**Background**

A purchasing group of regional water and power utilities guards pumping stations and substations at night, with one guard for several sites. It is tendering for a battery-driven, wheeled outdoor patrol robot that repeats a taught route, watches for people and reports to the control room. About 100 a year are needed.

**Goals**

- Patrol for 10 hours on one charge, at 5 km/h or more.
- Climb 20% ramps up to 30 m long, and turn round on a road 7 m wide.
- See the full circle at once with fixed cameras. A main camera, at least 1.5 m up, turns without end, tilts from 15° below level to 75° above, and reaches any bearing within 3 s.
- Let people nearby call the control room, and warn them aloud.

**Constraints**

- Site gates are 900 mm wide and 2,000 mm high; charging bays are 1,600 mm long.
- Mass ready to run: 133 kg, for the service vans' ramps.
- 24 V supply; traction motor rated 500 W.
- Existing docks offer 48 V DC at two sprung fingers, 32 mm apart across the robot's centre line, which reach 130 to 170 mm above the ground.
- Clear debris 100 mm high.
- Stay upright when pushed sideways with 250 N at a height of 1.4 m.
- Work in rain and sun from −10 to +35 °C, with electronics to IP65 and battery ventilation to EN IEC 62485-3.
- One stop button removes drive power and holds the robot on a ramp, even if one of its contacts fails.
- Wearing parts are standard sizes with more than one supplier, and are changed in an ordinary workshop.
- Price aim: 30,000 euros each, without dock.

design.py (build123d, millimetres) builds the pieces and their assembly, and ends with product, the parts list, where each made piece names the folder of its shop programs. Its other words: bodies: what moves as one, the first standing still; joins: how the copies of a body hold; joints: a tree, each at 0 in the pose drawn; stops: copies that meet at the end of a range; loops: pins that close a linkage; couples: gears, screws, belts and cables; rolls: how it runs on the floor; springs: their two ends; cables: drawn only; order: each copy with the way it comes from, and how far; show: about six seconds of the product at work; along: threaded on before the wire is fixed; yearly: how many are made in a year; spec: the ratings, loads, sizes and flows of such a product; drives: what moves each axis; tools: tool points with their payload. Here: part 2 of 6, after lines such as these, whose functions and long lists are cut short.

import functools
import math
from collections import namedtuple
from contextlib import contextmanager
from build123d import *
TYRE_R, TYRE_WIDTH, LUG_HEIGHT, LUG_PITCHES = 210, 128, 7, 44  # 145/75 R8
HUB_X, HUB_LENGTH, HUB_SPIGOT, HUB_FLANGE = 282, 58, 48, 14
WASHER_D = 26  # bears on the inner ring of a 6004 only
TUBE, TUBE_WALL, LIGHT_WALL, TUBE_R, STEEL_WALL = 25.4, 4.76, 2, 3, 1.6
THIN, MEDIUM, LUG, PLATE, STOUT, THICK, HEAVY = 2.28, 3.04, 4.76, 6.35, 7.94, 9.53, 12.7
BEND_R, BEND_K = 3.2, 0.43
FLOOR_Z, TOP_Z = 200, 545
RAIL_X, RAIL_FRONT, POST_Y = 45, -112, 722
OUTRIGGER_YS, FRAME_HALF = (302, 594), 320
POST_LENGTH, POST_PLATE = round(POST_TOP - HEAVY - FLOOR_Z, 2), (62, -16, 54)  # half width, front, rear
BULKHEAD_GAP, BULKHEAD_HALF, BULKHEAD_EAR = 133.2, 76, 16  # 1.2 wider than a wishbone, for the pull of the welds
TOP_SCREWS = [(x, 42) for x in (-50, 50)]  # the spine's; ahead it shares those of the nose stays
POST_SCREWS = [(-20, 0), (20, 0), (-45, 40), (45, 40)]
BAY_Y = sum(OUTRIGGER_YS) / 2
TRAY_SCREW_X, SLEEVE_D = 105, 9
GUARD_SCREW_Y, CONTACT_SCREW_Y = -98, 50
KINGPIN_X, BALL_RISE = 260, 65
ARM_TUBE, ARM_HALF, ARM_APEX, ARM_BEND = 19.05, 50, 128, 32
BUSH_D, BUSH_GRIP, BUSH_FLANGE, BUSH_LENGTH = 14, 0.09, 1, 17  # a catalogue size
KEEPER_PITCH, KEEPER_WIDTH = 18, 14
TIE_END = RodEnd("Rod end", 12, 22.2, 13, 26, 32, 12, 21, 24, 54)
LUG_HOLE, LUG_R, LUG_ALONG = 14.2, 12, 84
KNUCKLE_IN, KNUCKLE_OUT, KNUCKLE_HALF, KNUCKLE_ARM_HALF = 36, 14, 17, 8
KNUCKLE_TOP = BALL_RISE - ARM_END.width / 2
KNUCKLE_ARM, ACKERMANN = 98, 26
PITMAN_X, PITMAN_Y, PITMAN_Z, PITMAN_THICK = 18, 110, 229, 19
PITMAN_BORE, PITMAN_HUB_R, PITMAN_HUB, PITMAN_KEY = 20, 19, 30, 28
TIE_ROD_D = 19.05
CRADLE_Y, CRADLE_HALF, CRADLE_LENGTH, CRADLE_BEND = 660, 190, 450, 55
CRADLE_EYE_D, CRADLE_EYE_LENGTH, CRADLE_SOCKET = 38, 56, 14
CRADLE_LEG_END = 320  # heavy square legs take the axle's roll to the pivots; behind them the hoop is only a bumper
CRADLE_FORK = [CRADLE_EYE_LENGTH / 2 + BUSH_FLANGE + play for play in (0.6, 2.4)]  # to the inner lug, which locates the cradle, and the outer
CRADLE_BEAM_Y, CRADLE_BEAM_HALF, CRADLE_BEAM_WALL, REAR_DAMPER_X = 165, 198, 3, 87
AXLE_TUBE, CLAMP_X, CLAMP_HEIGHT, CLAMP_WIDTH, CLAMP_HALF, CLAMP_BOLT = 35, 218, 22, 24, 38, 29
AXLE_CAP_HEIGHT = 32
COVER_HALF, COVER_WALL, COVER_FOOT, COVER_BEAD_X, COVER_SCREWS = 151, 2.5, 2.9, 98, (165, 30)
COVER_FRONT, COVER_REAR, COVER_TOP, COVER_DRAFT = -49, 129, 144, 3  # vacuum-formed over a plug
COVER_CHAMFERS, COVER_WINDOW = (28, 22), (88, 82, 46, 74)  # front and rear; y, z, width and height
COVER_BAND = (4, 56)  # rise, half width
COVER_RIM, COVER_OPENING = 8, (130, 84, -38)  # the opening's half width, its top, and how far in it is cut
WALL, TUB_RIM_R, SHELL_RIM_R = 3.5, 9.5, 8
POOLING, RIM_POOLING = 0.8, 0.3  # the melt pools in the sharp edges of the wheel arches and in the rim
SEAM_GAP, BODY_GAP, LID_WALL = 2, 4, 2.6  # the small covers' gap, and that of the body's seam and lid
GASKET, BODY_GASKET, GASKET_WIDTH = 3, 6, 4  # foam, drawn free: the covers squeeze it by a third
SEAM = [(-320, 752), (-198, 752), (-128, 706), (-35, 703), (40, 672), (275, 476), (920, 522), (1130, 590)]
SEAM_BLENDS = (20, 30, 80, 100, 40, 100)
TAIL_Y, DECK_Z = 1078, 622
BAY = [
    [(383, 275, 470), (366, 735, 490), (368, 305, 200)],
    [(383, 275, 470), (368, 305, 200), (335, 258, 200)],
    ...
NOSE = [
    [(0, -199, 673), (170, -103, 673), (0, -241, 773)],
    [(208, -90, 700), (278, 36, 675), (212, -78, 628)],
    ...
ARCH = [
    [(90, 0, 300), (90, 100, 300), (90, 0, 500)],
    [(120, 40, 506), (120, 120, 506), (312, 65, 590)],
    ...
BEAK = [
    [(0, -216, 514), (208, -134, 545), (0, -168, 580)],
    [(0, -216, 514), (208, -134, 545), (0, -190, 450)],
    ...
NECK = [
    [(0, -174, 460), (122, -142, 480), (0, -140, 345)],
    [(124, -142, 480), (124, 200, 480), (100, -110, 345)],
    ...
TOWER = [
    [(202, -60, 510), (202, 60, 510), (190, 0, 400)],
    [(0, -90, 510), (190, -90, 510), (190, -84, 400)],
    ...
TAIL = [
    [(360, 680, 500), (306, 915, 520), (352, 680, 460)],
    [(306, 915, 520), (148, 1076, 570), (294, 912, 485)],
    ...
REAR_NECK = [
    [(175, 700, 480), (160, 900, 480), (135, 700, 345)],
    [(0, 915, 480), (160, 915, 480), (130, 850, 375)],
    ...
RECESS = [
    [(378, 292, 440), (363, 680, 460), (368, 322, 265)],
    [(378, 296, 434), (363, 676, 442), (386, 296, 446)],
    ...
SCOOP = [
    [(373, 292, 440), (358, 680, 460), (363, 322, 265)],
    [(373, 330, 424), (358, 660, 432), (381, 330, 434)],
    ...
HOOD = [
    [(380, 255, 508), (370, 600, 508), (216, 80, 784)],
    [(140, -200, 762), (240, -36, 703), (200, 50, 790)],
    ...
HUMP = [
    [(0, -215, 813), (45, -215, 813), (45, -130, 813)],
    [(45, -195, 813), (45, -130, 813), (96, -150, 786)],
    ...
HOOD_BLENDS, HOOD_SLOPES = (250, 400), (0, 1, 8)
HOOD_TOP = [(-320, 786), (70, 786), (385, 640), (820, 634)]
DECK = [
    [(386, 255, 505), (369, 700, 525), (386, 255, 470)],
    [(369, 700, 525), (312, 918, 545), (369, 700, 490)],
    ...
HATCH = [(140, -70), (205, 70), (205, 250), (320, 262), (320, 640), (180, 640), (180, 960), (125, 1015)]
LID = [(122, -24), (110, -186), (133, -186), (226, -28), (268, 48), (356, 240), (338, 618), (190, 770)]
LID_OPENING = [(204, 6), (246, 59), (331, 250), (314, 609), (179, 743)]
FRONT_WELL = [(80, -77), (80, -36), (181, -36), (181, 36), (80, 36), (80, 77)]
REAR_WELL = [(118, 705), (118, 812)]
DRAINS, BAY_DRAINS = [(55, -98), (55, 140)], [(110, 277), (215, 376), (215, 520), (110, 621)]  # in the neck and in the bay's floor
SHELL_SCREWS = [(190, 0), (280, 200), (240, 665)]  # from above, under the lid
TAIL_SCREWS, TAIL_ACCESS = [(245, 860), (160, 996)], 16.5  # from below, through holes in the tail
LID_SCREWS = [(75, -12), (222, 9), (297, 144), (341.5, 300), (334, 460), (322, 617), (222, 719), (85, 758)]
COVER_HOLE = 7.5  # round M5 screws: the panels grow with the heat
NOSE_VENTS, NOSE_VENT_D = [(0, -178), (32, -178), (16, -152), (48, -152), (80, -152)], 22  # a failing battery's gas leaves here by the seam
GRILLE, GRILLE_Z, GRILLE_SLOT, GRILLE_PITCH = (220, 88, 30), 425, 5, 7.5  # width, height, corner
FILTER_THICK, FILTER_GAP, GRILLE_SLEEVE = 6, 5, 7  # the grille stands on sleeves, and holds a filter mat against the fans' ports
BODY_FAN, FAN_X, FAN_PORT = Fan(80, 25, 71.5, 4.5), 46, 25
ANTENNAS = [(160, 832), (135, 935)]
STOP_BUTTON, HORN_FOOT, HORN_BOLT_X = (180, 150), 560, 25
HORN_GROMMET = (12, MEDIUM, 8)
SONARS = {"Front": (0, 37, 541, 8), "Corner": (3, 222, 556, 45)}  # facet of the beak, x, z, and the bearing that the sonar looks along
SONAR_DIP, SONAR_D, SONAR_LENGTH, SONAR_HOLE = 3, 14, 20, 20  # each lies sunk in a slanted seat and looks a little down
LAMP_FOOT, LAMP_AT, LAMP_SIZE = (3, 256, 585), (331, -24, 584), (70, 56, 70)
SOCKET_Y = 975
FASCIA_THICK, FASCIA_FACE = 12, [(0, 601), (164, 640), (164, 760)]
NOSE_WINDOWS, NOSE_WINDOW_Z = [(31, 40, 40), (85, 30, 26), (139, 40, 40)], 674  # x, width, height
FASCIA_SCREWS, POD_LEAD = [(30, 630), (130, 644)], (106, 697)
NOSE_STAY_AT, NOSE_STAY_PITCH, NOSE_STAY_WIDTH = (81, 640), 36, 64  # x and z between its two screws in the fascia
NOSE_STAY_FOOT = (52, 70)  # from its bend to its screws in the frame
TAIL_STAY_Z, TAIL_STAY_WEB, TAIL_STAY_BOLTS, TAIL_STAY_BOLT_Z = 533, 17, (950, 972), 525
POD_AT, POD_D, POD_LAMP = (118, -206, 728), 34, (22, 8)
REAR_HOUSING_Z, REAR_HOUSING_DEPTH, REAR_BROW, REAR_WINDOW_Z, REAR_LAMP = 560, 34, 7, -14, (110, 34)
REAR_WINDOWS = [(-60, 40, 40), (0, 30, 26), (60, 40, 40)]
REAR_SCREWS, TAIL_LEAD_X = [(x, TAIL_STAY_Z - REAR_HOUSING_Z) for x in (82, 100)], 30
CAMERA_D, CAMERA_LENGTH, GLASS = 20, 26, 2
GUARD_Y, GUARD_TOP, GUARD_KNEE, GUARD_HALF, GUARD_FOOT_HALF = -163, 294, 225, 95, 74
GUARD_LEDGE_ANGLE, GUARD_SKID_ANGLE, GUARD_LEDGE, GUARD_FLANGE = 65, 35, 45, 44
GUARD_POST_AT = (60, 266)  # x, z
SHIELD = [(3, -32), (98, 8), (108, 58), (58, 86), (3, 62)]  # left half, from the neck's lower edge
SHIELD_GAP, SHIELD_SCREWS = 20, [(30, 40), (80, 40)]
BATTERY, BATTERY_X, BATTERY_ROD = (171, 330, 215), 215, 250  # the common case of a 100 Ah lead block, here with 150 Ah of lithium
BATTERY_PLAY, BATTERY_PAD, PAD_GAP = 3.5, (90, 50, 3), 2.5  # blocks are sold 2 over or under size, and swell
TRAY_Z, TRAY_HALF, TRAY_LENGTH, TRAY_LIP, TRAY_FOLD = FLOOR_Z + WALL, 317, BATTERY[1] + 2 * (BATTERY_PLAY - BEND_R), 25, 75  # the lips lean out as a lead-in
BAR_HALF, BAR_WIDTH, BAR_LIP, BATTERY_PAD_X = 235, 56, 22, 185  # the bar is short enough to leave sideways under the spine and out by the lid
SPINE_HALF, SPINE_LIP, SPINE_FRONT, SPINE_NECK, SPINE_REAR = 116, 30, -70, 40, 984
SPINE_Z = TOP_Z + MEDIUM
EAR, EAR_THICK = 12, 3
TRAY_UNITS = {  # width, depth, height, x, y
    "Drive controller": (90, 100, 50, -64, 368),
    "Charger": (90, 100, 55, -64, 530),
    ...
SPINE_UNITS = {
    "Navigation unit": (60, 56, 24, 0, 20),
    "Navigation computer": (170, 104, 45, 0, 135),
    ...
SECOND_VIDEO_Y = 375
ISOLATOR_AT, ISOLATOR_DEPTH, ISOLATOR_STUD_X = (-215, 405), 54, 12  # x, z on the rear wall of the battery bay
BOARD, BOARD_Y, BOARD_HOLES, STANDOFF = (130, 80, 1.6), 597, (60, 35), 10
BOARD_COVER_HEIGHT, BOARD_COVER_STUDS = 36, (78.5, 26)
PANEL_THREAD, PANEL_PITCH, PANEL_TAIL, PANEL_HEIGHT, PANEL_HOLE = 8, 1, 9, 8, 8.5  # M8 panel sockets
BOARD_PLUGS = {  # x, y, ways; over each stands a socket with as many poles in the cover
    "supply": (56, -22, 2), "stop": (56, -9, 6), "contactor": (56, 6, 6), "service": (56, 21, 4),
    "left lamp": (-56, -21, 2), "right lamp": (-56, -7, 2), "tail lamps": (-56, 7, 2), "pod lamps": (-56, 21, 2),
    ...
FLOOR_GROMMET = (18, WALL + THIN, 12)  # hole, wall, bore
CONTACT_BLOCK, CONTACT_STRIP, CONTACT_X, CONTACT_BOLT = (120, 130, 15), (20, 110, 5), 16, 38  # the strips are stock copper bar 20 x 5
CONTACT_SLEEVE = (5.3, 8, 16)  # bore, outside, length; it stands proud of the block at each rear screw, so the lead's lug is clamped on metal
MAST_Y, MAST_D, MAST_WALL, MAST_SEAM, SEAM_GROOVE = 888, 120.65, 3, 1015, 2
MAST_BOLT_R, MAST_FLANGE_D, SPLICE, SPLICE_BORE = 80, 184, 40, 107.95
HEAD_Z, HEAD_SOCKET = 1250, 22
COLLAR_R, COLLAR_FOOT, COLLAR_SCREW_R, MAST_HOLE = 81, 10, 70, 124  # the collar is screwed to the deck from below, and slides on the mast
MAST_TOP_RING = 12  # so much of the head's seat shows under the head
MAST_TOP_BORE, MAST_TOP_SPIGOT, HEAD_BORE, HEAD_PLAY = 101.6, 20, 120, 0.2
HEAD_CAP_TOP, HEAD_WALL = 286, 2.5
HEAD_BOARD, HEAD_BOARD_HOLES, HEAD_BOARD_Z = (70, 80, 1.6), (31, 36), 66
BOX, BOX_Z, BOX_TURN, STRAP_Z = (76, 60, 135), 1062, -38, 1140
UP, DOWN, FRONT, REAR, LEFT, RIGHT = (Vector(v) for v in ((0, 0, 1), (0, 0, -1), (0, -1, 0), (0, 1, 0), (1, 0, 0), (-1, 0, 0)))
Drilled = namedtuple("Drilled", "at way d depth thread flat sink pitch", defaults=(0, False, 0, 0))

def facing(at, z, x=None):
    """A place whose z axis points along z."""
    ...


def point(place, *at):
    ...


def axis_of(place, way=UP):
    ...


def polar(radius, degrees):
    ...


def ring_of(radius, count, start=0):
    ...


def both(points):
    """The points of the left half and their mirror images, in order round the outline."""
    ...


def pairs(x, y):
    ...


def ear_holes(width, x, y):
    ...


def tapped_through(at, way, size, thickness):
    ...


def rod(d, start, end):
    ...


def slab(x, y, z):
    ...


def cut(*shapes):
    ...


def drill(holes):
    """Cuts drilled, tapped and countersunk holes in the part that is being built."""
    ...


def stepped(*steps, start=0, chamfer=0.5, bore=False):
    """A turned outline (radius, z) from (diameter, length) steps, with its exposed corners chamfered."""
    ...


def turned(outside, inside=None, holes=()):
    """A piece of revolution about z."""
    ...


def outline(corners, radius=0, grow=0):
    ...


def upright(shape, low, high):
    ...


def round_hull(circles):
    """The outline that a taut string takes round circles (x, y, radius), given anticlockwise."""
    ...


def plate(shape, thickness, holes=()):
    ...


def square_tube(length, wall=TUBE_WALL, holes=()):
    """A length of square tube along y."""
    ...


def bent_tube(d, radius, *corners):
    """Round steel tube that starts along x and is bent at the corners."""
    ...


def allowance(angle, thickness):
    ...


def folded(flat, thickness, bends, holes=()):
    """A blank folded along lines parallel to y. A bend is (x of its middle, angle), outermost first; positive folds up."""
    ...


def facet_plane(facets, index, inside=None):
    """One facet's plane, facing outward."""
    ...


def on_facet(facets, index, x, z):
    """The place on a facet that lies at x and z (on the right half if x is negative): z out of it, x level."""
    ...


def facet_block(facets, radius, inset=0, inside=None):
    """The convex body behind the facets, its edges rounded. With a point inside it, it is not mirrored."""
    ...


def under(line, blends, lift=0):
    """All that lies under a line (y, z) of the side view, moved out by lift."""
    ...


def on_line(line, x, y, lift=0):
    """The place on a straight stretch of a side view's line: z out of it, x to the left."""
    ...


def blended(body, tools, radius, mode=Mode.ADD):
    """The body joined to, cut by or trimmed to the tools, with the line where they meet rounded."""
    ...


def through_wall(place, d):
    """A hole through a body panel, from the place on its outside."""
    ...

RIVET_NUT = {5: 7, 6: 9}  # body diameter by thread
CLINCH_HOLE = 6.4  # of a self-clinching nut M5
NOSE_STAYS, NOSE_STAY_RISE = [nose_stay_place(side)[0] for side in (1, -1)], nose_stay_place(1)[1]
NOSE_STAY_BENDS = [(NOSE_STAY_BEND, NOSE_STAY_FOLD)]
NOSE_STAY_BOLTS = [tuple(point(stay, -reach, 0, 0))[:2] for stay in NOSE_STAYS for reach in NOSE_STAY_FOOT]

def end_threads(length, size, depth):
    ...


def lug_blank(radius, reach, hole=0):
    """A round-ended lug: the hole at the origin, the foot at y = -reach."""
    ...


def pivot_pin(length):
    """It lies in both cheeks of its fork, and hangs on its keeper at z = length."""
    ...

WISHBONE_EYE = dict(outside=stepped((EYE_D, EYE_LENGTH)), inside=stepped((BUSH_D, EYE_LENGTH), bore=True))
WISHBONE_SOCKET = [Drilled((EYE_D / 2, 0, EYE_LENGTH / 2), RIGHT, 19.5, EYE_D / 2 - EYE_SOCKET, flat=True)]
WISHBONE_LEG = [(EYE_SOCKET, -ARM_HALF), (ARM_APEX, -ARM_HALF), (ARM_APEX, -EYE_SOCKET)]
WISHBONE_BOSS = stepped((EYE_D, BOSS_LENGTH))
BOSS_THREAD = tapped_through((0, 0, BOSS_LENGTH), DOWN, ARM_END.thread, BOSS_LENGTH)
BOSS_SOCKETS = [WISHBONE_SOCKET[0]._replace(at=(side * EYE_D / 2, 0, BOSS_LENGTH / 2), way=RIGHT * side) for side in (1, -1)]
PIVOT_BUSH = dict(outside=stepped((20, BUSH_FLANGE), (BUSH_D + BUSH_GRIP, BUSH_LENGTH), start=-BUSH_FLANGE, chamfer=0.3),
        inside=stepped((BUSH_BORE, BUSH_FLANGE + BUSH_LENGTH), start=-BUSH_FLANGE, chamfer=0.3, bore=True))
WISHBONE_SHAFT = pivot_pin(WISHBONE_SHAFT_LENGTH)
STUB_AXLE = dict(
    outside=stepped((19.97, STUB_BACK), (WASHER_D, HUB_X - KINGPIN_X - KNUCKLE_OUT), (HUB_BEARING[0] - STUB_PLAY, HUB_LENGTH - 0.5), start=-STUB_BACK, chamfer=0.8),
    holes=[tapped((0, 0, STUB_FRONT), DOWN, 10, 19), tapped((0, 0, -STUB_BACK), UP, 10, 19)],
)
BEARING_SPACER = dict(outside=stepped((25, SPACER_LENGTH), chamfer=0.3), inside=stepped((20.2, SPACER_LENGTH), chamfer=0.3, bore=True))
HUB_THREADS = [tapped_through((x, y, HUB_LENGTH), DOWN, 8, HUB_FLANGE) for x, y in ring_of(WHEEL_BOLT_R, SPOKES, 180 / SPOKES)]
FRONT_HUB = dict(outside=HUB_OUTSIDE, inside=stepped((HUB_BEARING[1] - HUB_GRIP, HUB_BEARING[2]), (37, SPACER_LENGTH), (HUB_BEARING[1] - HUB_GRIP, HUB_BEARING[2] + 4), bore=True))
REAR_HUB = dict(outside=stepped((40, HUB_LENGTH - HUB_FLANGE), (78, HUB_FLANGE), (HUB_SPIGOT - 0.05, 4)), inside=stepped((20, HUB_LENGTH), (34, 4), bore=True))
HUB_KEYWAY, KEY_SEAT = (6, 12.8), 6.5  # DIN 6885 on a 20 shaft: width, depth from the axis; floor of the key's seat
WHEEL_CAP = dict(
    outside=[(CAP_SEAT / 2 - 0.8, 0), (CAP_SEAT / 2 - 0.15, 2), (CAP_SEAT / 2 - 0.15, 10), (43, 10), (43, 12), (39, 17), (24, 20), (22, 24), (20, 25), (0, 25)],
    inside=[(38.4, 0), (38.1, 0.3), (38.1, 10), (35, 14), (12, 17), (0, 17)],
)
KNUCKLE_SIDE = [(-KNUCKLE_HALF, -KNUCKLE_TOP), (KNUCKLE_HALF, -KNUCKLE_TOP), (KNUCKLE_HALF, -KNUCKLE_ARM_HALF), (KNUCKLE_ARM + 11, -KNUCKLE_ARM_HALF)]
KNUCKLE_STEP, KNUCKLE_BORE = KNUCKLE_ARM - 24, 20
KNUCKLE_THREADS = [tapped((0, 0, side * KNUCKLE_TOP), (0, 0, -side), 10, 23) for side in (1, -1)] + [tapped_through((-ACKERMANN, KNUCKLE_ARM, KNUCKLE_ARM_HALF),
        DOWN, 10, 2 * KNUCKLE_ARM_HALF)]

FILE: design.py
TIE_OUTER = Vector(KINGPIN_X - ACKERMANN, KNUCKLE_ARM, TYRE_R + KNUCKLE_ARM_HALF + TIE_END.width / 2)
TIE_INNER = Vector(PITMAN_X, PITMAN_Y, PITMAN_Z + PITMAN_THICK + TIE_END.width / 2)
TIE_ROD_LENGTH = round((TIE_OUTER - TIE_INNER).length - 2 * TIE_END.nut_at - TIE_END.thread - 0.5)
TIE_ROD = dict(outside=stepped((TIE_ROD_D, TIE_ROD_LENGTH), chamfer=1), holes=end_threads(TIE_ROD_LENGTH, 12, 31))
PITMAN_THREADS = [tapped_through((x, PITMAN_Y, PITMAN_THICK), DOWN, 10, PITMAN_THICK) for x in (-PITMAN_X, PITMAN_X)]
PITMAN_OUTLINE = [(0, 0, PITMAN_HUB_R), (PITMAN_X, PITMAN_Y, 11), (-PITMAN_X, PITMAN_Y, 11)]


def make_wishbone_leg():
    """From an eye to the boss; turned over, it is the other leg."""
    return bent_tube(ARM_TUBE, ARM_BEND, *WISHBONE_LEG)


def make_wishbone_eye():
    return turned(**WISHBONE_EYE, holes=WISHBONE_SOCKET)


def make_wishbone_boss():
    return turned(WISHBONE_BOSS, holes=[BOSS_THREAD, *BOSS_SOCKETS])


def make_wishbone_plate():
    with BuildSketch() as blank:
        RectangleRounded(38, 2 * ARM_HALF + 4, 4)
    return plate(blank.sketch, PLATE)


def make_damper_lug():
    return plate(lug_blank(LUG_R, LUG_HOLE, 10.3), LUG)


def make_pivot_bush():
    return turned(**PIVOT_BUSH)


def make_wishbone_shaft():
    return turned(**WISHBONE_SHAFT)


def make_pivot_keeper():
    """Screwed to a pivot pin's end and to the frame, it keeps the pin from turning and sliding"""
    with BuildSketch() as blank:
        with Locations((KEEPER_PITCH / 2, 0)):
            SlotCenterToCenter(KEEPER_PITCH, KEEPER_WIDTH)
        Circle(6.4 / 2, mode=Mode.SUBTRACT)
        with Locations((KEEPER_PITCH, 0)):
            Circle(5.5 / 2, mode=Mode.SUBTRACT)
    return plate(blank.sketch, MEDIUM)


def knuckle_outline():
    with BuildSketch() as side:
        Polygon(*KNUCKLE_SIDE, *((y, -z) for y, z in reversed(KNUCKLE_SIDE)), align=None)
        hollow = side.vertices().filter_by(lambda v: math.hypot(v.X, v.Y) < 2 * KNUCKLE_HALF)
        fillet(side.vertices().filter_by(lambda v: math.hypot(v.X, v.Y) > 2 * KNUCKLE_HALF), 6)
        fillet([side.vertices().sort_by_distance(v)[0] for v in hollow], 12)
    return side.sketch


def make_knuckle():
    """Turned over, it serves the other side."""
    with BuildPart() as knuckle:
        extrude(Plane.YZ.offset(-KNUCKLE_IN) * knuckle_outline(), KNUCKLE_IN + KNUCKLE_OUT, dir=LEFT)
        cut(slab((-KNUCKLE_IN, -KNUCKLE_OUT), (-KNUCKLE_HALF, KNUCKLE_STEP), (-KNUCKLE_TOP, KNUCKLE_TOP)))
        drill([Drilled((KNUCKLE_OUT, 0, 0), RIGHT, KNUCKLE_BORE, 2 * KNUCKLE_OUT, sink=KNUCKLE_BORE + 1), *KNUCKLE_THREADS])
    return knuckle.part


def make_stub_axle():
    return turned(**STUB_AXLE)


def make_bearing_spacer():
    return turned(**BEARING_SPACER)


def make_axle_washer():
    with BuildSketch() as blank:
        Circle(WASHER_D / 2)
        Circle(10.5 / 2, mode=Mode.SUBTRACT)
    return plate(blank.sketch, LUG)


def make_front_hub():
    return turned(**FRONT_HUB, holes=HUB_THREADS)


def make_rear_hub():
    with BuildPart() as hub:
        add(turned(**REAR_HUB, holes=HUB_THREADS))
        cut(slab((0, HUB_KEYWAY[1]), (-HUB_KEYWAY[0] / 2, HUB_KEYWAY[0] / 2), (0, HUB_LENGTH)))
    return hub.part


def make_wheel_cap():
    return turned(**WHEEL_CAP)


def make_tie_rod():
    return turned(**TIE_ROD)


def make_steering_arm():
    with BuildPart() as arm:
        extrude(round_hull(PITMAN_OUTLINE), PITMAN_HUB, dir=UP)
        cut(slab((-PITMAN_Y, PITMAN_Y), (PITMAN_HUB_R, 2 * PITMAN_Y), (PITMAN_THICK, PITMAN_HUB)))
        drill([Drilled((0, 0, PITMAN_HUB), DOWN, PITMAN_BORE, PITMAN_HUB, sink=PITMAN_BORE + 1)])
        drill(PITMAN_THREADS)
        cut(slab((0, HUB_KEYWAY[1]), (-HUB_KEYWAY[0] / 2, HUB_KEYWAY[0] / 2), (0, PITMAN_HUB)))
    return arm.part


# ================================================================ Rear cradle
CRADLE_EYE = dict(outside=stepped((CRADLE_EYE_D, CRADLE_EYE_LENGTH)), inside=stepped((BUSH_D, CRADLE_EYE_LENGTH), bore=True))
CRADLE_FLAT = TUBE + 1  # the width of the eye's flat for the leg
CRADLE_HOOP = [(CRADLE_LEG_END, -CRADLE_HALF), (CRADLE_LENGTH, -CRADLE_HALF), (CRADLE_LENGTH, CRADLE_HALF), (CRADLE_LEG_END, CRADLE_HALF)]
CRADLE_PIN_LENGTH = round(sum(CRADLE_FORK) + 2 * STOUT) + 1
CRADLE_PIN = pivot_pin(CRADLE_PIN_LENGTH)
AXLE_PLATE_HOLES = [tapped_through((x - CRADLE_HALF, side * y, THICK), DOWN, size, THICK) for (x, y), size in (((CLAMP_X, CLAMP_BOLT), 8), (COVER_SCREWS, 5)) for side in (-1, 1)]
CLAMP_SLIT = 0.6
CLAMP_HOLES = [Drilled((x, -CLAMP_HEIGHT, CLAMP_WIDTH / 2), REAR, 8.5, CLAMP_HEIGHT) for x in (-CLAMP_BOLT, 0, CLAMP_BOLT)]  # the middle one takes the axle's peg
AXLE_CAP_HOLES = [Drilled((x, -AXLE_CAP_HEIGHT, CLAMP_WIDTH / 2), REAR, 8.5, AXLE_CAP_HEIGHT) for x in (-CLAMP_BOLT, CLAMP_BOLT)]
COVER_HOLES = [Drilled((x, y, COVER_FOOT - CLAMP_HEIGHT), DOWN, 6.6, COVER_FOOT + 1) for x, y in pairs(*COVER_SCREWS)]


def make_cradle_leg():
    return square_tube(CRADLE_LEG_END - CRADLE_SOCKET)


def make_cradle_hoop():
    return bent_tube(TUBE, CRADLE_BEND, *CRADLE_HOOP)


def make_cradle_eye():
    with BuildPart() as eye:
        add(turned(**CRADLE_EYE))
        with Locations((CRADLE_SOCKET, 0, CRADLE_EYE_LENGTH / 2)):
            Box(CRADLE_EYE_D, CRADLE_EYE_D, CRADLE_FLAT, align=(Align.MIN, Align.CENTER, Align.CENTER), mode=Mode.SUBTRACT)
    return eye.part


def make_cradle_beam():
    return square_tube(2 * CRADLE_BEAM_HALF, CRADLE_BEAM_WALL)


def make_cradle_pin():
    return turned(**CRADLE_PIN)


def make_axle_plate():
    with BuildSketch() as blank:
        RectangleRounded(90, 84, 8)
    return plate(blank.sketch, THICK, AXLE_PLATE_HOLES)


def clamp_outline(height):
    with BuildSketch() as half:
        add(outline(both([(CLAMP_HALF, -height), (CLAMP_HALF, -CLAMP_SLIT)]), 2))
        Circle(AXLE_TUBE / 2, mode=Mode.SUBTRACT)
    return half.sketch


def make_axle_clamp():
    return plate(clamp_outline(CLAMP_HEIGHT), CLAMP_WIDTH, CLAMP_HOLES)


def make_axle_cap():
    return plate(clamp_outline(AXLE_CAP_HEIGHT), CLAMP_WIDTH, AXLE_CAP_HOLES)


def cover_lean(z):
    return (z + CLAMP_HEIGHT) * math.tan(math.radians(COVER_DRAFT))


def cover_wedge(half):
    """A slice across the cover that narrows upward by the draft."""
    edge = both([(half - cover_lean(z), z) for z in (-4 * CLAMP_HEIGHT, COVER_TOP + 10)])
    return Pos(0, 2 * COVER_REAR, 0) * Plane.XZ.location * plate(outline(edge), 4 * COVER_REAR)


def cover_skin(inset=0, foot=-CLAMP_HEIGHT):
    """The motor cover's outside with its raised band and two beads; with an inset, the room in it."""
    low, (front, rear) = -3 * CLAMP_HEIGHT, (COVER_TOP - size for size in COVER_CHAMFERS)
    side = [(COVER_FRONT + cover_lean(low), low), (COVER_REAR - cover_lean(low), low), (COVER_REAR - cover_lean(rear), rear),
            (COVER_REAR - cover_lean(rear) - COVER_CHAMFERS[1], COVER_TOP), (COVER_FRONT + cover_lean(front) + COVER_CHAMFERS[0], COVER_TOP), (COVER_FRONT + cover_lean(front), front)]
    prism = lambda grow: Plane.YZ.offset(-2 * COVER_HALF) * plate(outline(side, 18, grow), 4 * COVER_HALF)
    beads = [slab((x - 7 + inset, x + 7 - inset), (2 * COVER_FRONT, 2 * COVER_REAR), (2 * low, 2 * COVER_TOP)) for x in (-COVER_BEAD_X, COVER_BEAD_X)]
    with BuildPart() as skin:
        for rise, across, radius in [(0, cover_wedge(COVER_HALF - inset), 10), (COVER_BAND[0], cover_wedge(COVER_BAND[1] - inset), 10), *((1.2, bead, 5) for bead in beads)]:
            block = (prism(rise - inset) & across).solid()
            add(block.fillet(radius - inset, [edge for end in (0, -1) for edge in block.faces().sort_by(Axis.X)[end].edges()]))
        split(bisect_by=Plane.XY.offset(foot))
    return skin.part


def cover_rim():
    """The sheet's rim is trimmed flush with the band; its ends stand on the axle plates."""
    with BuildSketch(Plane.XY.offset(-CLAMP_HEIGHT)) as rim:
        with Locations((0, (COVER_FRONT + COVER_REAR) / 2)):
            RectangleRounded(2 * (COVER_SCREWS[0] + COVER_RIM), COVER_REAR - COVER_FRONT + 2 * COVER_BAND[0] + 1, 10)
    return rim.sketch


def cover_opening():
    """Ahead, for the motor's leads and the cooling air."""
    half, top, inside = COVER_OPENING
    return Plane.XZ.offset(-inside) * outline(both([(half, -2 * CLAMP_HEIGHT), (half, top)]), 12)


def cover_slot():
    return Plane.YZ * round_hull([(0, 0, AXLE_TUBE / 2 + 3), (0, -2 * CLAMP_HEIGHT, AXLE_TUBE / 2 + 4)])


def cover_window():
    """A hand reaches the brake's release through it."""
    y, z, width, height = COVER_WINDOW
    with BuildSketch(Plane.YZ) as window:
        with Locations((y, z)):
            RectangleRounded(width, height, 14)
    return window.sketch


def make_motor_cover():
    """Open below and ahead; the origin is on the axle."""
    outside, room, rim, opening, slot, window = cover_skin(), cover_skin(COVER_WALL), cover_rim(), cover_opening(), cover_slot(), cover_window()
    with BuildPart() as cover:
        add(outside)
        extrude(rim, COVER_FOOT, dir=UP)
        cut(room)
        extrude(opening, 4 * COVER_RIM, dir=FRONT, mode=Mode.SUBTRACT)
        extrude(slot, 2 * COVER_HALF, both=True, mode=Mode.SUBTRACT)
        extrude(window, 2 * COVER_HALF, dir=RIGHT, mode=Mode.SUBTRACT)
        drill(COVER_HOLES)
    return cover.part


# ================================================================ Body
def nose_place(x, z):
    return on_facet(NOSE, 0, x, z)


def bearing_way(bearing):
    """The level direction so many degrees to the left of straight ahead."""
    return Vector(polar(1, bearing - 90))


def sonar_aim(kind, side=1):
    """A sonar's spot on the beak, and the way that it looks."""
    facet, x, z, bearing = SONARS[kind]
    level, down = polar(1, SONAR_DIP)
    return on_facet(BEAK, facet, side * x, z), bearing_way(side * bearing) * level + DOWN * down


def sonar_place(kind, side):
    """z along the sonar's beam, x toward the side that the wall's normal leans to."""
    spot, aim = sonar_aim(kind, side)
    return facing(spot.position, aim, axis_of(spot) - aim * aim.dot(axis_of(spot)))


def sonar_slant(kind):
    spot, aim = sonar_aim(kind)
    return round(aim.get_angle(axis_of(spot)), 2)


def sonar_depth(kind):
    """So far behind the wall's face lies the sonar's, wholly sunk."""
    return round(SONAR_D / 2 * math.tan(math.radians(sonar_slant(kind))), 1)


def rear_housing_place(x, z):
    return facing((x, TAIL_Y, REAR_HOUSING_Z + z), REAR, RIGHT)


def tail_underside(x, y):
    plane = facet_plane(TAIL, 3)
    return facing((x, y, plane.origin.Z - plane.z_dir.Y * (y - plane.origin.Y) / plane.z_dir.Z), plane.z_dir, LEFT)


def on_hood(x, y):
    """The place on the hood over a point in plan, z out of it."""
    spots = [on_line(HOOD_TOP, x, y)]
    for plane in (facet_plane(HOOD, index) for index in HOOD_SLOPES):
        n, o = plane.z_dir, plane.origin
        spots.append(facing((x, y, o.Z - (n.X * (abs(x) - o.X) + n.Y * (y - o.Y)) / n.Z), (math.copysign(1, x) * n.X, n.Y, n.Z)))
    return min(spots, key=lambda spot: spot.position.Z)


def tail_access(nut):
    """The hole in the tail's underside that lies in line with a seam screw."""
    down = axis_of(nut)
    planes = [facet_plane(TAIL, index) for index in (3, 4)]
    reach = min((plane.origin - nut.position).dot(plane.z_dir) / down.dot(plane.z_dir) for plane in planes)
    return Drilled(point(nut, 0, 0, reach + 2), -down, TAIL_ACCESS, WALL + 5)


def shield_places():
    """The shield's right wing lies flat in the piece; this gives its place, and those of its screws' feet on the neck."""
    normal = facet_plane(NECK, 0).z_dir
    ahead = Vector(0, normal.Y, normal.Z).normalized()
    crease = facing(Vector(NECK[0][2]) + ahead * (SHIELD_GAP - BEND_R) / normal.dot(ahead), ahead, LEFT)
    zone = allowance(SHIELD_FOLD, THIN)
    piece = crease * Rot(0, -SHIELD_FOLD / 2, 0) * Pos(zone / 2, 0, BEND_R)
    feet = [crease * Rot(0, side * SHIELD_FOLD / 2, 0) * Pos(side * (x - zone / 2), y, BEND_R - SHIELD_GAP) for side in (-1, 1) for x, y in SHIELD_SCREWS]
    return piece, feet


SHIELD_FOLD = 2 * math.degrees(math.asin(facet_plane(NECK, 0).z_dir.X))
SHIELD_PLACE, SHIELD_FEET = shield_places()
TRAY_SCREWS = [(x, y) for x in (-TRAY_SCREW_X, -RAIL_X, RAIL_X, TRAY_SCREW_X) for y in OUTRIGGER_YS]
BATTERY_RODS = [(x, BAY_Y) for x in (-RAIL_X, RAIL_X)]
CONTACT_LEAD = (0, BAY_Y)
SEAM_NUTS = [on_line(SEAM, x, y) for x, y in both(SHELL_SCREWS)]
TAIL_NUTS = [on_line(SEAM, x, y, BODY_GAP) * Rot(180, 0, 0) for x, y in both(TAIL_SCREWS)]
LID_NUTS = [on_hood(x, y) for x, y in both(LID_SCREWS)]
GRILLE_PLACE = on_facet(REAR_NECK, 1, 0, GRILLE_Z)
FAN_SCREWS = both([(FAN_X + side * BODY_FAN.screws / 2, side * BODY_FAN.screws / 2) for side in (-1, 1)])
SONAR_PLACES = [sonar_place(kind, side) for kind in SONARS for side in (1, -1)]
LAMP_FEET = [on_facet(BEAK, LAMP_FOOT[0], side * LAMP_FOOT[1], LAMP_FOOT[2]) for side in (1, -1)]
NOSE_CAMERAS = [nose_place(side * x, NOSE_WINDOW_Z) for x, _, _ in NOSE_WINDOWS for side in (1, -1)]
FASCIA_PLACES = NOSE_CAMERAS[:2]
FASCIA_FEET = [nose_place(x, z) for x, z in both(FASCIA_SCREWS)]
REAR_FEET = [rear_housing_place(x, z) for x, z in both(REAR_SCREWS)]
NOSE_STAY_FEET = [nose_place(side * NOSE_STAY_AT[0], NOSE_STAY_AT[1]) * Pos(way * NOSE_STAY_PITCH / 2, 0, 0) for side in (1, -1) for way in (-1, 1)]
SOCKET_PLACE, ISOLATOR_PLACE = tail_underside(0, SOCKET_Y), on_facet(BAY, 3, *ISOLATOR_AT)
HORN_PLACE, STOP_PLACE = on_line(HOOD_TOP, 0, HORN_FOOT, BODY_GAP + LID_WALL), on_line(HOOD_TOP, *STOP_BUTTON, BODY_GAP + LID_WALL)
MAST = Pos(0, MAST_Y, 0)
BOX_PLACE = MAST * Pos(0, 0, BOX_Z) * Rot(0, 0, BOX_TURN)
POD_LEADS = [nose_place(side * POD_LEAD[0], POD_LEAD[1]) for side in (1, -1)]
TUB_HOLES = [
    *(Drilled((x, y, FLOOR_Z), UP, d, WALL + 1.5) for spots, d in ((TRAY_SCREWS, SLEEVE_D + 0.2), (BATTERY_RODS, 7)) for x, y in spots),
    *(Drilled((x, y, NECK[2][0][2]), UP, 7, WALL + 1.5) for x, y in both(DRAINS)),
    *(Drilled((x, y, FLOOR_Z), UP, 8, WALL + 1.5) for x, y in both(BAY_DRAINS)),
    Drilled((*CONTACT_LEAD, FLOOR_Z), UP, FLOOR_GROMMET[0], WALL + 1.5),
    *(through_wall(p, RIVET_NUT[5]) for p in SEAM_NUTS),
    *(through_wall(p * Pos(0, 0, BODY_GAP) * Rot(180, 0, 0), COVER_HOLE) for p in TAIL_NUTS),
    *(tail_access(p) for p in TAIL_NUTS),
    *(through_wall(GRILLE_PLACE * Pos(side * FAN_X + x, y, 0), FAN_PORT) for side in (-1, 1) for x, y in ring_of(FAN_PORT, 5, 90)),
    *(through_wall(GRILLE_PLACE * Pos(x, y, 0), 5) for x, y in FAN_SCREWS),
    *(Drilled(point(p, 0, 0, SONAR_HOLE / 2), -axis_of(p), SONAR_HOLE, SONAR_HOLE + 2 * WALL) for p in SONAR_PLACES),
    *(through_wall(p, 10.5) for p in LAMP_FEET),
    *(through_wall(p, CAMERA_D + 3) for p in NOSE_CAMERAS),
    *(through_wall(p, 4.8) for p in FASCIA_FEET + NOSE_STAY_FEET + REAR_FEET),
    *(through_wall(p, RIVET_NUT[5]) for p in SHIELD_FEET),
    *(through_wall(p, 11) for p in POD_LEADS),
    *(through_wall(rear_housing_place(x, REAR_WINDOW_Z), 15) for x, _, _ in REAR_WINDOWS),
    *(through_wall(rear_housing_place(x, REAR_WINDOW_Z), 8) for x in (-TAIL_LEAD_X, TAIL_LEAD_X)),
    *(through_wall(p, 22) for p in (SOCKET_PLACE, ISOLATOR_PLACE)),
]
COLLAR_SCREWS = ring_of(COLLAR_SCREW_R, 6, 30)
SHELL_HOLES = [
    *(through_wall(MAST * Pos(x, y, DECK_Z), 5.5) for x, y in COLLAR_SCREWS),
    *(through_wall(p * Pos(0, 0, BODY_GAP) * Rot(180, 0, 0), COVER_HOLE) for p in SEAM_NUTS),
    *(through_wall(p, RIVET_NUT[5]) for p in TAIL_NUTS + LID_NUTS),
    *(through_wall(on_line(SEAM, x, y, BODY_GAP) * Rot(180, 0, 0), NOSE_VENT_D) for x, y in both(NOSE_VENTS)),
    *(through_wall(Pos(x, y, DECK_Z), 10.5) for x, y in both(ANTENNAS)),
]
LID_HOLES = [
    *(through_wall(p * Pos(0, 0, BODY_GAP + LID_WALL), COVER_HOLE) for p in LID_NUTS),
    *(through_wall(HORN_PLACE * Pos(x, 0, 0), d) for x, d in ((-HORN_BOLT_X, 6.6), (0, HORN_GROMMET[0] + 5), (HORN_BOLT_X, 6.6))),
    through_wall(STOP_PLACE, 22.5),
]
WELL_R, WELL_TOP = 8, 420

@functools.cache
def tub_body(inset=0):
    """The tub as it leaves the mould, closed all round; with an inset, the room in it."""
    body = facet_block(BAY, 16, inset)
    for facets, edge, blend in ((NOSE, 13, 14), (BEAK, 14, 10), (TAIL, 13, 12), (REAR_NECK, 20, 8)):
        body = blended(body, facet_block(facets, edge, inset), blend + inset)
    for facets, corner, edge, inside in ((ARCH, 45, 9, (330, 80, 400)), (RECESS, 8, 7, (395, 470, 360)), (SCOOP, 8, 7, (390, 500, 400))):
        hollow = facet_block(facets, corner, -inset, inside)
        body = blended(body, [hollow, hollow.mirror(Plane.YZ)], edge - inset + POOLING * bool(inset and facets is ARCH), Mode.SUBTRACT)
    neck = blended(facet_block(NECK, 10, inset), facet_block(TOWER, 14, inset), 10 + inset)
    body = blended(body, neck, 8 + inset)
    return blended(body, under(SEAM, SEAM_BLENDS, -inset), TUB_RIM_R - inset + RIM_POOLING * bool(inset), Mode.INTERSECT)


def hood_from(facets, inset):
    return blended(facet_block(facets, 18, inset), under(HOOD_TOP, HOOD_BLENDS, -inset), 14 - inset, Mode.INTERSECT)


@functools.cache
def hood_body(inset=0):
    return hood_from(HOOD, inset)


@functools.cache
def shell_body(inset=0):
    body = blended(hood_body(inset), facet_block(DECK, 12, inset), 6 + inset)
    body = blended(body, facet_block(HUMP, 12, inset), 12 + inset)
    return blended(body, under(SEAM, SEAM_BLENDS, BODY_GAP + inset), SHELL_RIM_R - inset, Mode.SUBTRACT)


def hatch_outline():
    return outline(both(HATCH), 10)


def well_outlines():
    return [outline(both(well), WELL_R) for well in (FRONT_WELL, REAR_WELL)]


def lid_outline():
    return outline(both(LID), 8)


def lid_opening(grow=0):
    return outline(both(LID_OPENING), 20, grow)


def make_tub():
    hatch = upright(hatch_outline(), FLOOR_Z, 900) - under(SEAM, SEAM_BLENDS, -2 * WALL)
    wells = [upright(well, 300, WELL_TOP) for well in well_outlines()]
    outside, room = tub_body(), tub_body(WALL)
    with BuildPart() as tub:
        add(outside.cut(room, hatch, *wells))
        drill(TUB_HOLES)
    return tub.part


def make_upper_shell():
    flange = under(SEAM, SEAM_BLENDS, BODY_GAP + 2 * WALL)
    hatch, opening = upright(hatch_outline(), FLOOR_Z, 900) & flange, upright(lid_opening(), FLOOR_Z, 900) - flange
    outside, room = shell_body(), shell_body(WALL)
    with BuildPart() as shell:
        add(outside - room)
        cut(hatch)
        cut(opening, rod(MAST_HOLE, (0, MAST_Y, DECK_Z - 2 * WALL), (0, MAST_Y, DECK_Z + 1)))
        drill(SHELL_HOLES)
    return shell.part


def make_lid():
    outside, room, plan = hood_body(-BODY_GAP - LID_WALL), hood_body(-BODY_GAP), upright(lid_outline(), 500, 900)
    with BuildPart() as lid:
        add(outside & plan)
        cut(room)
        drill(LID_HOLES)
    return lid.part


def make_horn_plate():
    """Bonded under the lid, it spreads the horn's load"""
    with BuildSketch() as blank:
        RectangleRounded(380, 160, 30)
        for x, d in ((-HORN_BOLT_X, 6.6), (0, HORN_GROMMET[0]), (HORN_BOLT_X, 6.6)):
            with Locations((x, 0)):
                Circle(d / 2, mode=Mode.SUBTRACT)
    return plate(blank.sketch, MEDIUM)


def make_vent_grille():
    """Guards the two fans under the tail."""
    reach = BODY_FAN.size / 2 - 1
    with BuildSketch() as blank:
        RectangleRounded(*GRILLE)
        for y in (GRILLE_PITCH * (k - 4.5) for k in range(10)):
            with Locations((-FAN_X, y), (FAN_X, y)):
                SlotOverall(2 * math.sqrt(reach**2 - y**2), GRILLE_SLOT, mode=Mode.SUBTRACT)
        with Locations(FAN_SCREWS):
            Circle(5 / 2, mode=Mode.SUBTRACT)
    return plate(blank.sketch, THIN)


def make_button_plate():
    """Backs the lid under the stop button"""
    with BuildSketch() as blank:
        RectangleRounded(90, 48, 15)
        Circle(22.5 / 2, mode=Mode.SUBTRACT)
    return plate(blank.sketch, MEDIUM)


def make_sonar_seat(kind):
    """It snaps into a level hole in the sloping beak: its rim and its bead lie along the wall, its bore along the beam."""
    slant, depth, r = sonar_slant(kind), sonar_depth(kind), SONAR_HOLE / 2
    run, rise = polar(1, slant)
    end = depth + SONAR_LENGTH
    with BuildPart() as seat:
        for radius, out in ((r + 0.8, 1), (r + 1.5, 0.4), (r + 1.5, 0), (r - 0.1, -0.01), (r - 0.1, -WALL - 0.2), (r + 0.4, -WALL - 0.5), (r - 0.5, -WALL - 4)):
            with BuildSketch(Plane((0, 0, out / run), x_dir=(run, 0, -rise), z_dir=(rise, 0, run))):
                Ellipse(radius / run, radius)
        loft(ruled=True)
        add(rod(SONAR_HOLE - 2, (0, 0, -end), (0, 0, -depth - 3)))
        bore, flare = SONAR_D / 2 + 0.1, 0.12  # the mouth flares, and so it drains
        cut(turned([(bore + 0.5, -end), (bore, 0.5 - end), (bore, -depth), (bore - 0.8, -depth), (bore - 0.8, 1 - depth), (bore + 0.3, 2 - depth), (bore + 0.3 + 20 * flare, 22 - depth)]))
    return seat.part


def nose_stay_blank():
    """x runs from the foot's tail, on the spine, to the tip of the leg, behind the fascia."""
    tail, tip = -NOSE_STAY_FOOT[-1] - 9, NOSE_STAY_RISE + 9
    edge = [(tail, 11), (-30, NOSE_STAY_WIDTH / 2), (20, NOSE_STAY_WIDTH / 2), (tip, NOSE_STAY_PITCH / 2 + 9)]
    with BuildSketch() as blank:
        add(outline(edge + [(x, -y) for x, y in reversed(edge)], 5))
        with Locations([(-reach, 0) for reach in NOSE_STAY_FOOT]):
            Circle(7.5 / 2, mode=Mode.SUBTRACT)
        with Locations([(NOSE_STAY_RISE, side * NOSE_STAY_PITCH / 2) for side in (-1, 1)]):
            Circle(5 / 2, mode=Mode.SUBTRACT)
    return blank.sketch


def make_nose_stay():
    """Ties the fascia, with its cameras, and the tub's nose to the top of the frame"""
    return folded(nose_stay_blank(), MEDIUM, NOSE_STAY_BENDS)


def tail_stay_blank():
    """x runs from the middle of the tail wall round to the spine's lips; y is up."""
    web = TAIL_STAY_WEB / 2
    edge = [(TAIL_STAY_WING + 8, -web), (TAIL_STAY_END - 50, -web - 11), (TAIL_STAY_END, -web - 11), (TAIL_STAY_END, web + 2), (TAIL_STAY_END - 50, web + 2), (TAIL_STAY_WING + 8, web)]
    with BuildSketch() as blank:
        add(outline(both(edge), 4))
        with Locations([(x, 0) for x, _ in both(REAR_SCREWS)]):
            Circle(5 / 2, mode=Mode.SUBTRACT)
        with Locations(both([(TAIL_STAY_WING + TAIL_STAY_KNEE - y, TAIL_STAY_BOLT_Z - TAIL_STAY_Z) for y in TAIL_STAY_BOLTS])):
            Circle(6.6 / 2, mode=Mode.SUBTRACT)
    return blank.sketch


def make_tail_stay():
    """Ties the rear housing, with its cameras, and the tub's tail to the spine"""
    return folded(tail_stay_blank(), MEDIUM, TAIL_STAY_BENDS)


def make_air_filter():
    """Cut from 6 mm filter foam sheet, drawn free; notched round the grille's sleeves, it pulls out to be washed."""
    width, height, corner = GRILLE
    with BuildSketch() as blank:
        RectangleRounded(width - 4, height - 2, corner - 2)
        for x, y in FAN_SCREWS:
            with Locations((x, y + math.copysign(10, y))):
                SlotCenterToCenter(20, GRILLE_SLEEVE + 0.4, rotation=90, mode=Mode.SUBTRACT)
    return plate(blank.sketch, FILTER_THICK)


def window_seat(width, height):
    """The recess of a bonded window and the bore of its camera, from the outer face."""
    with BuildPart() as seat:
        with BuildSketch():
            RectangleRounded(width + 0.6, height + 0.6, 6.3)
        extrude(amount=GLASS + 1.5, both=True)
        Cylinder(CAMERA_D / 2 + 0.1, 2 * CAMERA_LENGTH + 24)
    return seat.part


def make_fascia(side):
    """Its back lies at z = 0."""
    face = facet_plane(NOSE, 0)
    outer = face.offset(FASCIA_THICK)
    with BuildPart() as half:
        with BuildSketch(Plane.XZ):
            Polygon(*FASCIA_FACE, (0, FASCIA_FACE[-1][1]), align=None)
        extrude(amount=300)
        split(bisect_by=face)
        split(bisect_by=outer, keep=Keep.BOTTOM)
        chamfer(half.faces().filter_by(outer).sort_by(Axis(outer.origin, outer.z_dir))[-1].edges().filter_by(lambda e: e.center().X > 1), 3)
        with BuildSketch(Plane(nose_place(0, NOSE_WINDOW_Z)).offset(FASCIA_THICK)):
            add(outline([(14, 34), (128, 34), (150, 50), (120, 70), (14, 70)], 4))  # infrared lamp bar
            add(outline([(20, -32), (150, -32), (150, -30), (20, -30)]))  # crease above the chin
        extrude(amount=-2.5, mode=Mode.SUBTRACT)
        with BuildSketch(Plane(nose_place(0, NOSE_WINDOW_Z)).offset(FASCIA_THICK - 3)):
            add(outline([(-25, 24), (150, 24), (156, 30), (-25, 30)]))  # brow over the windows
            add(outline([(-25, 54), (100, 54), (100, 56), (-25, 56)]))  # rib along the lamp bar
        extrude(amount=5)
        split(bisect_by=Plane.YZ)
        pod = Vector(POD_AT)
        add(rod(POD_D, pod, pod + REAR * 60).split(face, Keep.TOP))
        cut(rod(POD_LAMP[0] + 0.4, pod, pod + REAR * (POD_LAMP[1] + 1)), rod(7, pod + REAR * (POD_LAMP[1] - 2), point(POD_LEADS[0], 0, 0, -2)))
        add(under(SEAM, SEAM_BLENDS, 0.5), mode=Mode.INTERSECT)
        cut(*(nose_place(x, NOSE_WINDOW_Z) * Pos(0, 0, FASCIA_THICK) * window_seat(w, h) for x, w, h in NOSE_WINDOWS))
        drill([Drilled(p.position, axis_of(p), 3.2, FASCIA_THICK - 2, flat=True) for p in FASCIA_FEET + NOSE_STAY_FEET if p.position.X > 0])
    with BuildPart() as fascia:
        add(FASCIA_PLACES[0].inverse() * half.part)
        if side < 0:
            mirror(about=Plane.YZ, mode=Mode.REPLACE)
    return fascia.part


def make_rear_housing():
    """z points rearward from the tail."""
    depth, (lamp_x, lamp_y) = REAR_HOUSING_DEPTH, REAR_LAMP
    face = both([(104, -48), (130, 22), (130, 52)])
    with BuildPart() as housing:
        with BuildSketch():
            add(outline(face, 18))
        with BuildSketch(Plane.XY.offset(depth)):
            add(outline(face, 18, -3))
        loft()
        fillet(housing.faces().sort_by(Axis.Z)[-1].edges(), 4)
        with BuildSketch(Plane.XY.offset(depth - 4)):
            add(outline(face, 18, -8))  # brow round the windows, with an ear for each lamp
            add(outline(both([(84, -60), (98, 16)]), 10), mode=Mode.SUBTRACT)
            with Locations(both([REAR_LAMP])):
                Circle(14)
        extrude(amount=REAR_BROW + 4)
        chamfer(housing.faces().sort_by(Axis.Z)[-1].edges(), 1.5)
        with BuildSketch():
            add(outline(face, 18, -6))
            with Locations([(x, REAR_WINDOW_Z) for x, _, _ in REAR_WINDOWS]):
                Circle(CAMERA_D / 2 + 3, mode=Mode.SUBTRACT)
            with Locations(both(REAR_SCREWS[1:])):
                SlotCenterToCenter(2 * math.dist(*REAR_SCREWS), 12, mode=Mode.SUBTRACT)
        extrude(amount=depth - 6, mode=Mode.SUBTRACT)
        cut(*(Pos(x, REAR_WINDOW_Z, depth) * window_seat(w, h) for x, w, h in REAR_WINDOWS))
        cut(*(rod(20.2, (x, lamp_y, depth - 12), (x, lamp_y, depth + REAR_BROW)) for x in (-lamp_x, lamp_x)))
        drill([Drilled((x, y, 0), UP, 3.2, 16, flat=True) for x, y in both(REAR_SCREWS)])
    return housing.part


GUARD_FACE = GUARD_TOP - GUARD_KNEE
GUARD_SKID = (GUARD_KNEE - BEND_R - FLOOR_Z + TUBE) / math.cos(math.radians(GUARD_SKID_ANGLE))
GUARD_ZONES = [allowance(a, THIN) for a in (GUARD_LEDGE_ANGLE, GUARD_SKID_ANGLE, 90 - GUARD_SKID_ANGLE)]
GUARD_HEEL = GUARD_FACE / 2 + GUARD_ZONES[1] + GUARD_SKID  # in the blank, where the last bend begins
GUARD_BENDS = [(GUARD_HEEL + GUARD_ZONES[2] / 2, 90 - GUARD_SKID_ANGLE), (GUARD_FACE / 2 + GUARD_ZONES[1] / 2, GUARD_SKID_ANGLE),
        (-GUARD_FACE / 2 - GUARD_ZONES[0] / 2, GUARD_LEDGE_ANGLE)]
GUARD_FLANGE_Y = GUARD_Y + THIN + BEND_R + GUARD_SKID * math.sin(math.radians(GUARD_SKID_ANGLE))
TRAY_BENDS = [(side * (TRAY_LENGTH + allowance(TRAY_FOLD, THIN)) / 2, TRAY_FOLD) for side in (-1, 1)]
BAR_BENDS = [(side * (BAR_WIDTH + allowance(90, MEDIUM)) / 2, 90) for side in (-1, 1)]
SPINE_BENDS = [(side * (SPINE_HALF + allowance(90, MEDIUM) / 2), -90) for side in (-1, 1)]
SHIELD_BENDS = [(0, -SHIELD_FOLD)]
SPINE_SIDE = SPINE_HALF + BEND_R + MEDIUM  # the outside of its lips
TAIL_STAY_WING, TAIL_STAY_KNEE = SPINE_SIDE - BEND_R + allowance(90, MEDIUM), TAIL_Y - WALL - MEDIUM - BEND_R  # where a wing begins, in the blank and on the robot
TAIL_STAY_END = TAIL_STAY_WING + TAIL_STAY_KNEE - TAIL_STAY_BOLTS[0] + 11
TAIL_STAY_BENDS = [(side * (TAIL_STAY_WING - allowance(90, MEDIUM) / 2), 90) for side in (-1, 1)]
LIP_HOLES = both([(SPINE_HALF + allowance(90, MEDIUM) + TOP_Z - BEND_R - TAIL_STAY_BOLT_Z, y) for y in TAIL_STAY_BOLTS])  # in the spine's blank
SHIELD_SPACER = dict(outside=stepped((12, SHIELD_GAP)), inside=stepped((5.5, SHIELD_GAP), chamfer=0.3, bore=True))


def guard_blank():
    """x runs down the guard."""
    top, knee, end = -GUARD_FACE / 2 - GUARD_ZONES[0], GUARD_FACE / 2, GUARD_HEEL + GUARD_ZONES[2]
    edge = [(top - GUARD_LEDGE, GUARD_HALF - 8), (top - 6, GUARD_HALF), (8 - knee, GUARD_HALF), (knee - 6, GUARD_HALF - 10), (knee + 12, GUARD_HALF - 10),
            (GUARD_HEEL - 6, GUARD_FOOT_HALF), (end + GUARD_FLANGE, GUARD_FOOT_HALF)]
    with BuildSketch() as blank:
        add(outline(edge + [(x, -y) for x, y in reversed(edge)], 5))
        with Locations([(end + GUARD_SCREW_Y - GUARD_FLANGE_Y, y) for y in (-RAIL_X, RAIL_X)]):
            Circle(7 / 2, mode=Mode.SUBTRACT)
        with Locations([((GUARD_TOP + GUARD_KNEE) / 2 - z, x) for x, z in both([GUARD_POST_AT])]):
            Circle(7.5 / 2, mode=Mode.SUBTRACT)
        with Locations([(knee + 34, y) for y in (-50, 50)]):
            Circle(4, mode=Mode.SUBTRACT)  # drains
    return blank.sketch


def make_guard():
    return folded(guard_blank(), THIN, GUARD_BENDS)


def shield_blank():
    with BuildSketch() as blank:
        Polygon(*both(SHIELD), align=None)
        fillet(blank.vertices().filter_by(lambda v: abs(v.X) > 10), 3)
        with Locations(both(SHIELD_SCREWS)):
            Circle(5.5 / 2, mode=Mode.SUBTRACT)
    return blank.sketch


def make_guard_shield():
    return folded(shield_blank(), THIN, SHIELD_BENDS)


def make_shield_spacer():
    return turned(**SHIELD_SPACER)


# ================================================================ Battery bay and spine
TRAY_STUDS = [at for w, _, _, x, y in TRAY_UNITS.values() for at in ear_holes(w, x, y)]
PEG_D = 7.1
BATTERY_PEGS = [(side * BATTERY_X + x, BAY_Y + y) for side in (1, -1) for x, y in pairs((BATTERY[0] + PEG_D) / 2 + BATTERY_PLAY, 130)]
SPINE_UNIT_SPOTS = [(name, w, x, y) for name, (w, _, _, x, y) in SPINE_UNITS.items()] + [("Video computer", SPINE_UNITS["Video computer"][0], 0, SECOND_VIDEO_Y)]
SPINE_STUDS = [at for _, w, x, y in SPINE_UNIT_SPOTS for at in ear_holes(w, x, y)] + [(x, BOARD_Y + y) for x, y in pairs(*BOARD_COVER_STUDS)]
SEAT_SCREWS = [(x, POST_Y + y) for x, y in POST_SCREWS]
STANDOFFS = [(x, BOARD_Y + y) for x, y in pairs(*BOARD_HOLES)]
MAST_BOLTS = ring_of(MAST_BOLT_R, 6)
MAST_SEAT_HOLES = [(SEAT_SCREWS + [(x, MAST_Y + y) for x, y in MAST_BOLTS], 9), ([(0, MAST_Y)], 70)]
MAST_PLATE_HOLES = [Drilled((x, y, THICK), DOWN, 9, THICK + 1) for x, y in MAST_SEAT_HOLES[0][0]]
CONTACT_FIXINGS, CONTACT_TERMINALS = (both([(CONTACT_X, y)]) for y in (-CONTACT_BOLT, CONTACT_BOLT))
CONTACT_BLOCK_HOLES = [
    Drilled((x, y, 0), UP, d, CONTACT_BLOCK[2] + 1)
    for spots, d in ((pairs(RAIL_X, CONTACT_SCREW_Y), 6.6), (CONTACT_FIXINGS, 5.5), (CONTACT_TERMINALS, CONTACT_SLEEVE[1] + 0.2)) for x, y in spots
]
CONTACT_HOLES = [Drilled((0, y, 0), UP, 5.5, CONTACT_STRIP[2] + 1, sink=11.4) for y in (-CONTACT_BOLT, CONTACT_BOLT)]
BOARD_SOCKETS = [(x, y, BOARD_COVER_HEIGHT) for x, y, _ in BOARD_PLUGS.values()]


def tray_blank():
    """x runs along the robot."""
    with BuildSketch() as blank:
        RectangleRounded(TRAY_LENGTH + 2 * (allowance(TRAY_FOLD, THIN) + TRAY_LIP), 2 * TRAY_HALF, 6)
        for spots, d in ((TRAY_SCREWS + BATTERY_RODS, 6.6), (TRAY_STUDS, 4), (BATTERY_PEGS, PEG_D), ([CONTACT_LEAD], FLOOR_GROMMET[0])):
            with Locations([(y - BAY_Y, -x) for x, y in spots]):
                Circle(d / 2, mode=Mode.SUBTRACT)
        with Locations(pairs(72, BATTERY_X)):
            RectangleRounded(110, 110, 15, mode=Mode.SUBTRACT)
    return blank.sketch


def make_battery_tray():
    return folded(tray_blank(), THIN, TRAY_BENDS)


def bar_blank():
    with BuildSketch() as blank:
        RectangleRounded(BAR_WIDTH + 2 * (allowance(90, MEDIUM) + BAR_LIP), 2 * BAR_HALF, 6)
        with Locations([(0, x) for x, _ in BATTERY_RODS]):
            Circle(7 / 2, mode=Mode.SUBTRACT)
    return blank.sketch


def make_battery_bar():
    return folded(bar_blank(), MEDIUM, BAR_BENDS)


def spine_blank():
    with BuildSketch() as blank:
        wide = SPINE_HALF + allowance(90, MEDIUM) + SPINE_LIP
        add(outline(both([(BULKHEAD_HALF, SPINE_FRONT), (BULKHEAD_HALF, SPINE_NECK), (wide, SPINE_NECK), (wide, SPINE_REAR)]), 6))
        for spots, d in ((TOP_SCREWS + NOSE_STAY_BOLTS, 6.6), (LIP_HOLES, CLINCH_HOLE), (STANDOFFS, 4.2), (SPINE_STUDS, 4), (BATTERY_RODS, 22), *MAST_SEAT_HOLES):  # a driver reaches the batteries' nuts
            with Locations(spots):
                Circle(d / 2, mode=Mode.SUBTRACT)
    return blank.sketch


def make_spine():
    return folded(spine_blank(), MEDIUM, SPINE_BENDS)


def make_mast_plate():
    """Under the spine, it carries the mast on the rear posts."""
    half, front, _ = POST_PLATE
    with BuildSketch() as blank:
        add(outline(both([(half, POST_Y + front), (MAST_FLANGE_D / 2, POST_Y + 30), (MAST_FLANGE_D / 2, MAST_Y + 50), (55, SPINE_REAR - 8)]), 8))
        with Locations((0, MAST_Y)):
            Circle(MAST_SEAT_HOLES[1][1] / 2, mode=Mode.SUBTRACT)
    return plate(blank.sketch, THICK, MAST_PLATE_HOLES)


def board_room(grow=0):
    return outline(both([(BOARD[0] / 2 + 3, side * (BOARD[1] / 2 + 3)) for side in (-1, 1)]), 3, grow)


def make_board_cover():
    """Its ears stand on the spine, and its rim on a gasket."""
    x, y = BOARD_COVER_STUDS
    with BuildPart() as cover:
        add([upright(board_room(HEAD_WALL), SEAM_GAP, BOARD_COVER_HEIGHT), upright(board_room(GASKET_WIDTH), SEAM_GAP, SEAM_GAP + 3)])
        cut(upright(board_room(), 0, BOARD_COVER_HEIGHT - HEAD_WALL))
        with BuildSketch():
            with Locations(pairs(x, y)):
                RectangleRounded(12, 14, 2)
                Circle(4.6 / 2, mode=Mode.SUBTRACT)
        extrude(amount=EAR_THICK)
        add([slab(sorted((side * (x - 8), side * (x - 4.5))), (at - 5, at + 5), (SEAM_GAP, 9)) for side in (-1, 1) for at in (-y, y)])
        drill([Drilled(at, DOWN, PANEL_HOLE, HEAD_WALL) for at in BOARD_SOCKETS])
    return cover.part


def make_contact_block():
    with BuildSketch() as blank:
        RectangleRounded(*CONTACT_BLOCK[:2], 8)
    return plate(blank.sketch, CONTACT_BLOCK[2], CONTACT_BLOCK_HOLES)


def make_contact_strip():
    with BuildSketch() as blank:
        RectangleRounded(*CONTACT_STRIP[:2], 6)
    return plate(blank.sketch, CONTACT_STRIP[2], CONTACT_HOLES)


def bare_board(size, holes):
    with BuildSketch() as blank:
        Rectangle(*size[:2])
        with Locations(pairs(*holes)):
            Circle(3.2 / 2, mode=Mode.SUBTRACT)
    return plate(blank.sketch, size[2])


def make_controller_board():
    return bare_board(BOARD, BOARD_HOLES)


def make_head_board():
    return bare_board(HEAD_BOARD, HEAD_BOARD_HOLES)


# ================================================================ Mast
def lens_place(bearing, z, radius):
    way = bearing_way(bearing)
    return facing(way * radius + UP * z, way, UP.cross(way))


MAST_FOOT = SPINE_Z + THICK
UPPER_MAST_END, HEAD_SEAT = HEAD_Z - MAST_TOP_RING, HEAD_BORE - HEAD_PLAY
LOWER_MAST_LENGTH, UPPER_MAST_LENGTH = round(MAST_SEAM - SEAM_GROOVE / 2 - MAST_FOOT, 2), UPPER_MAST_END - MAST_SEAM - SEAM_GROOVE / 2
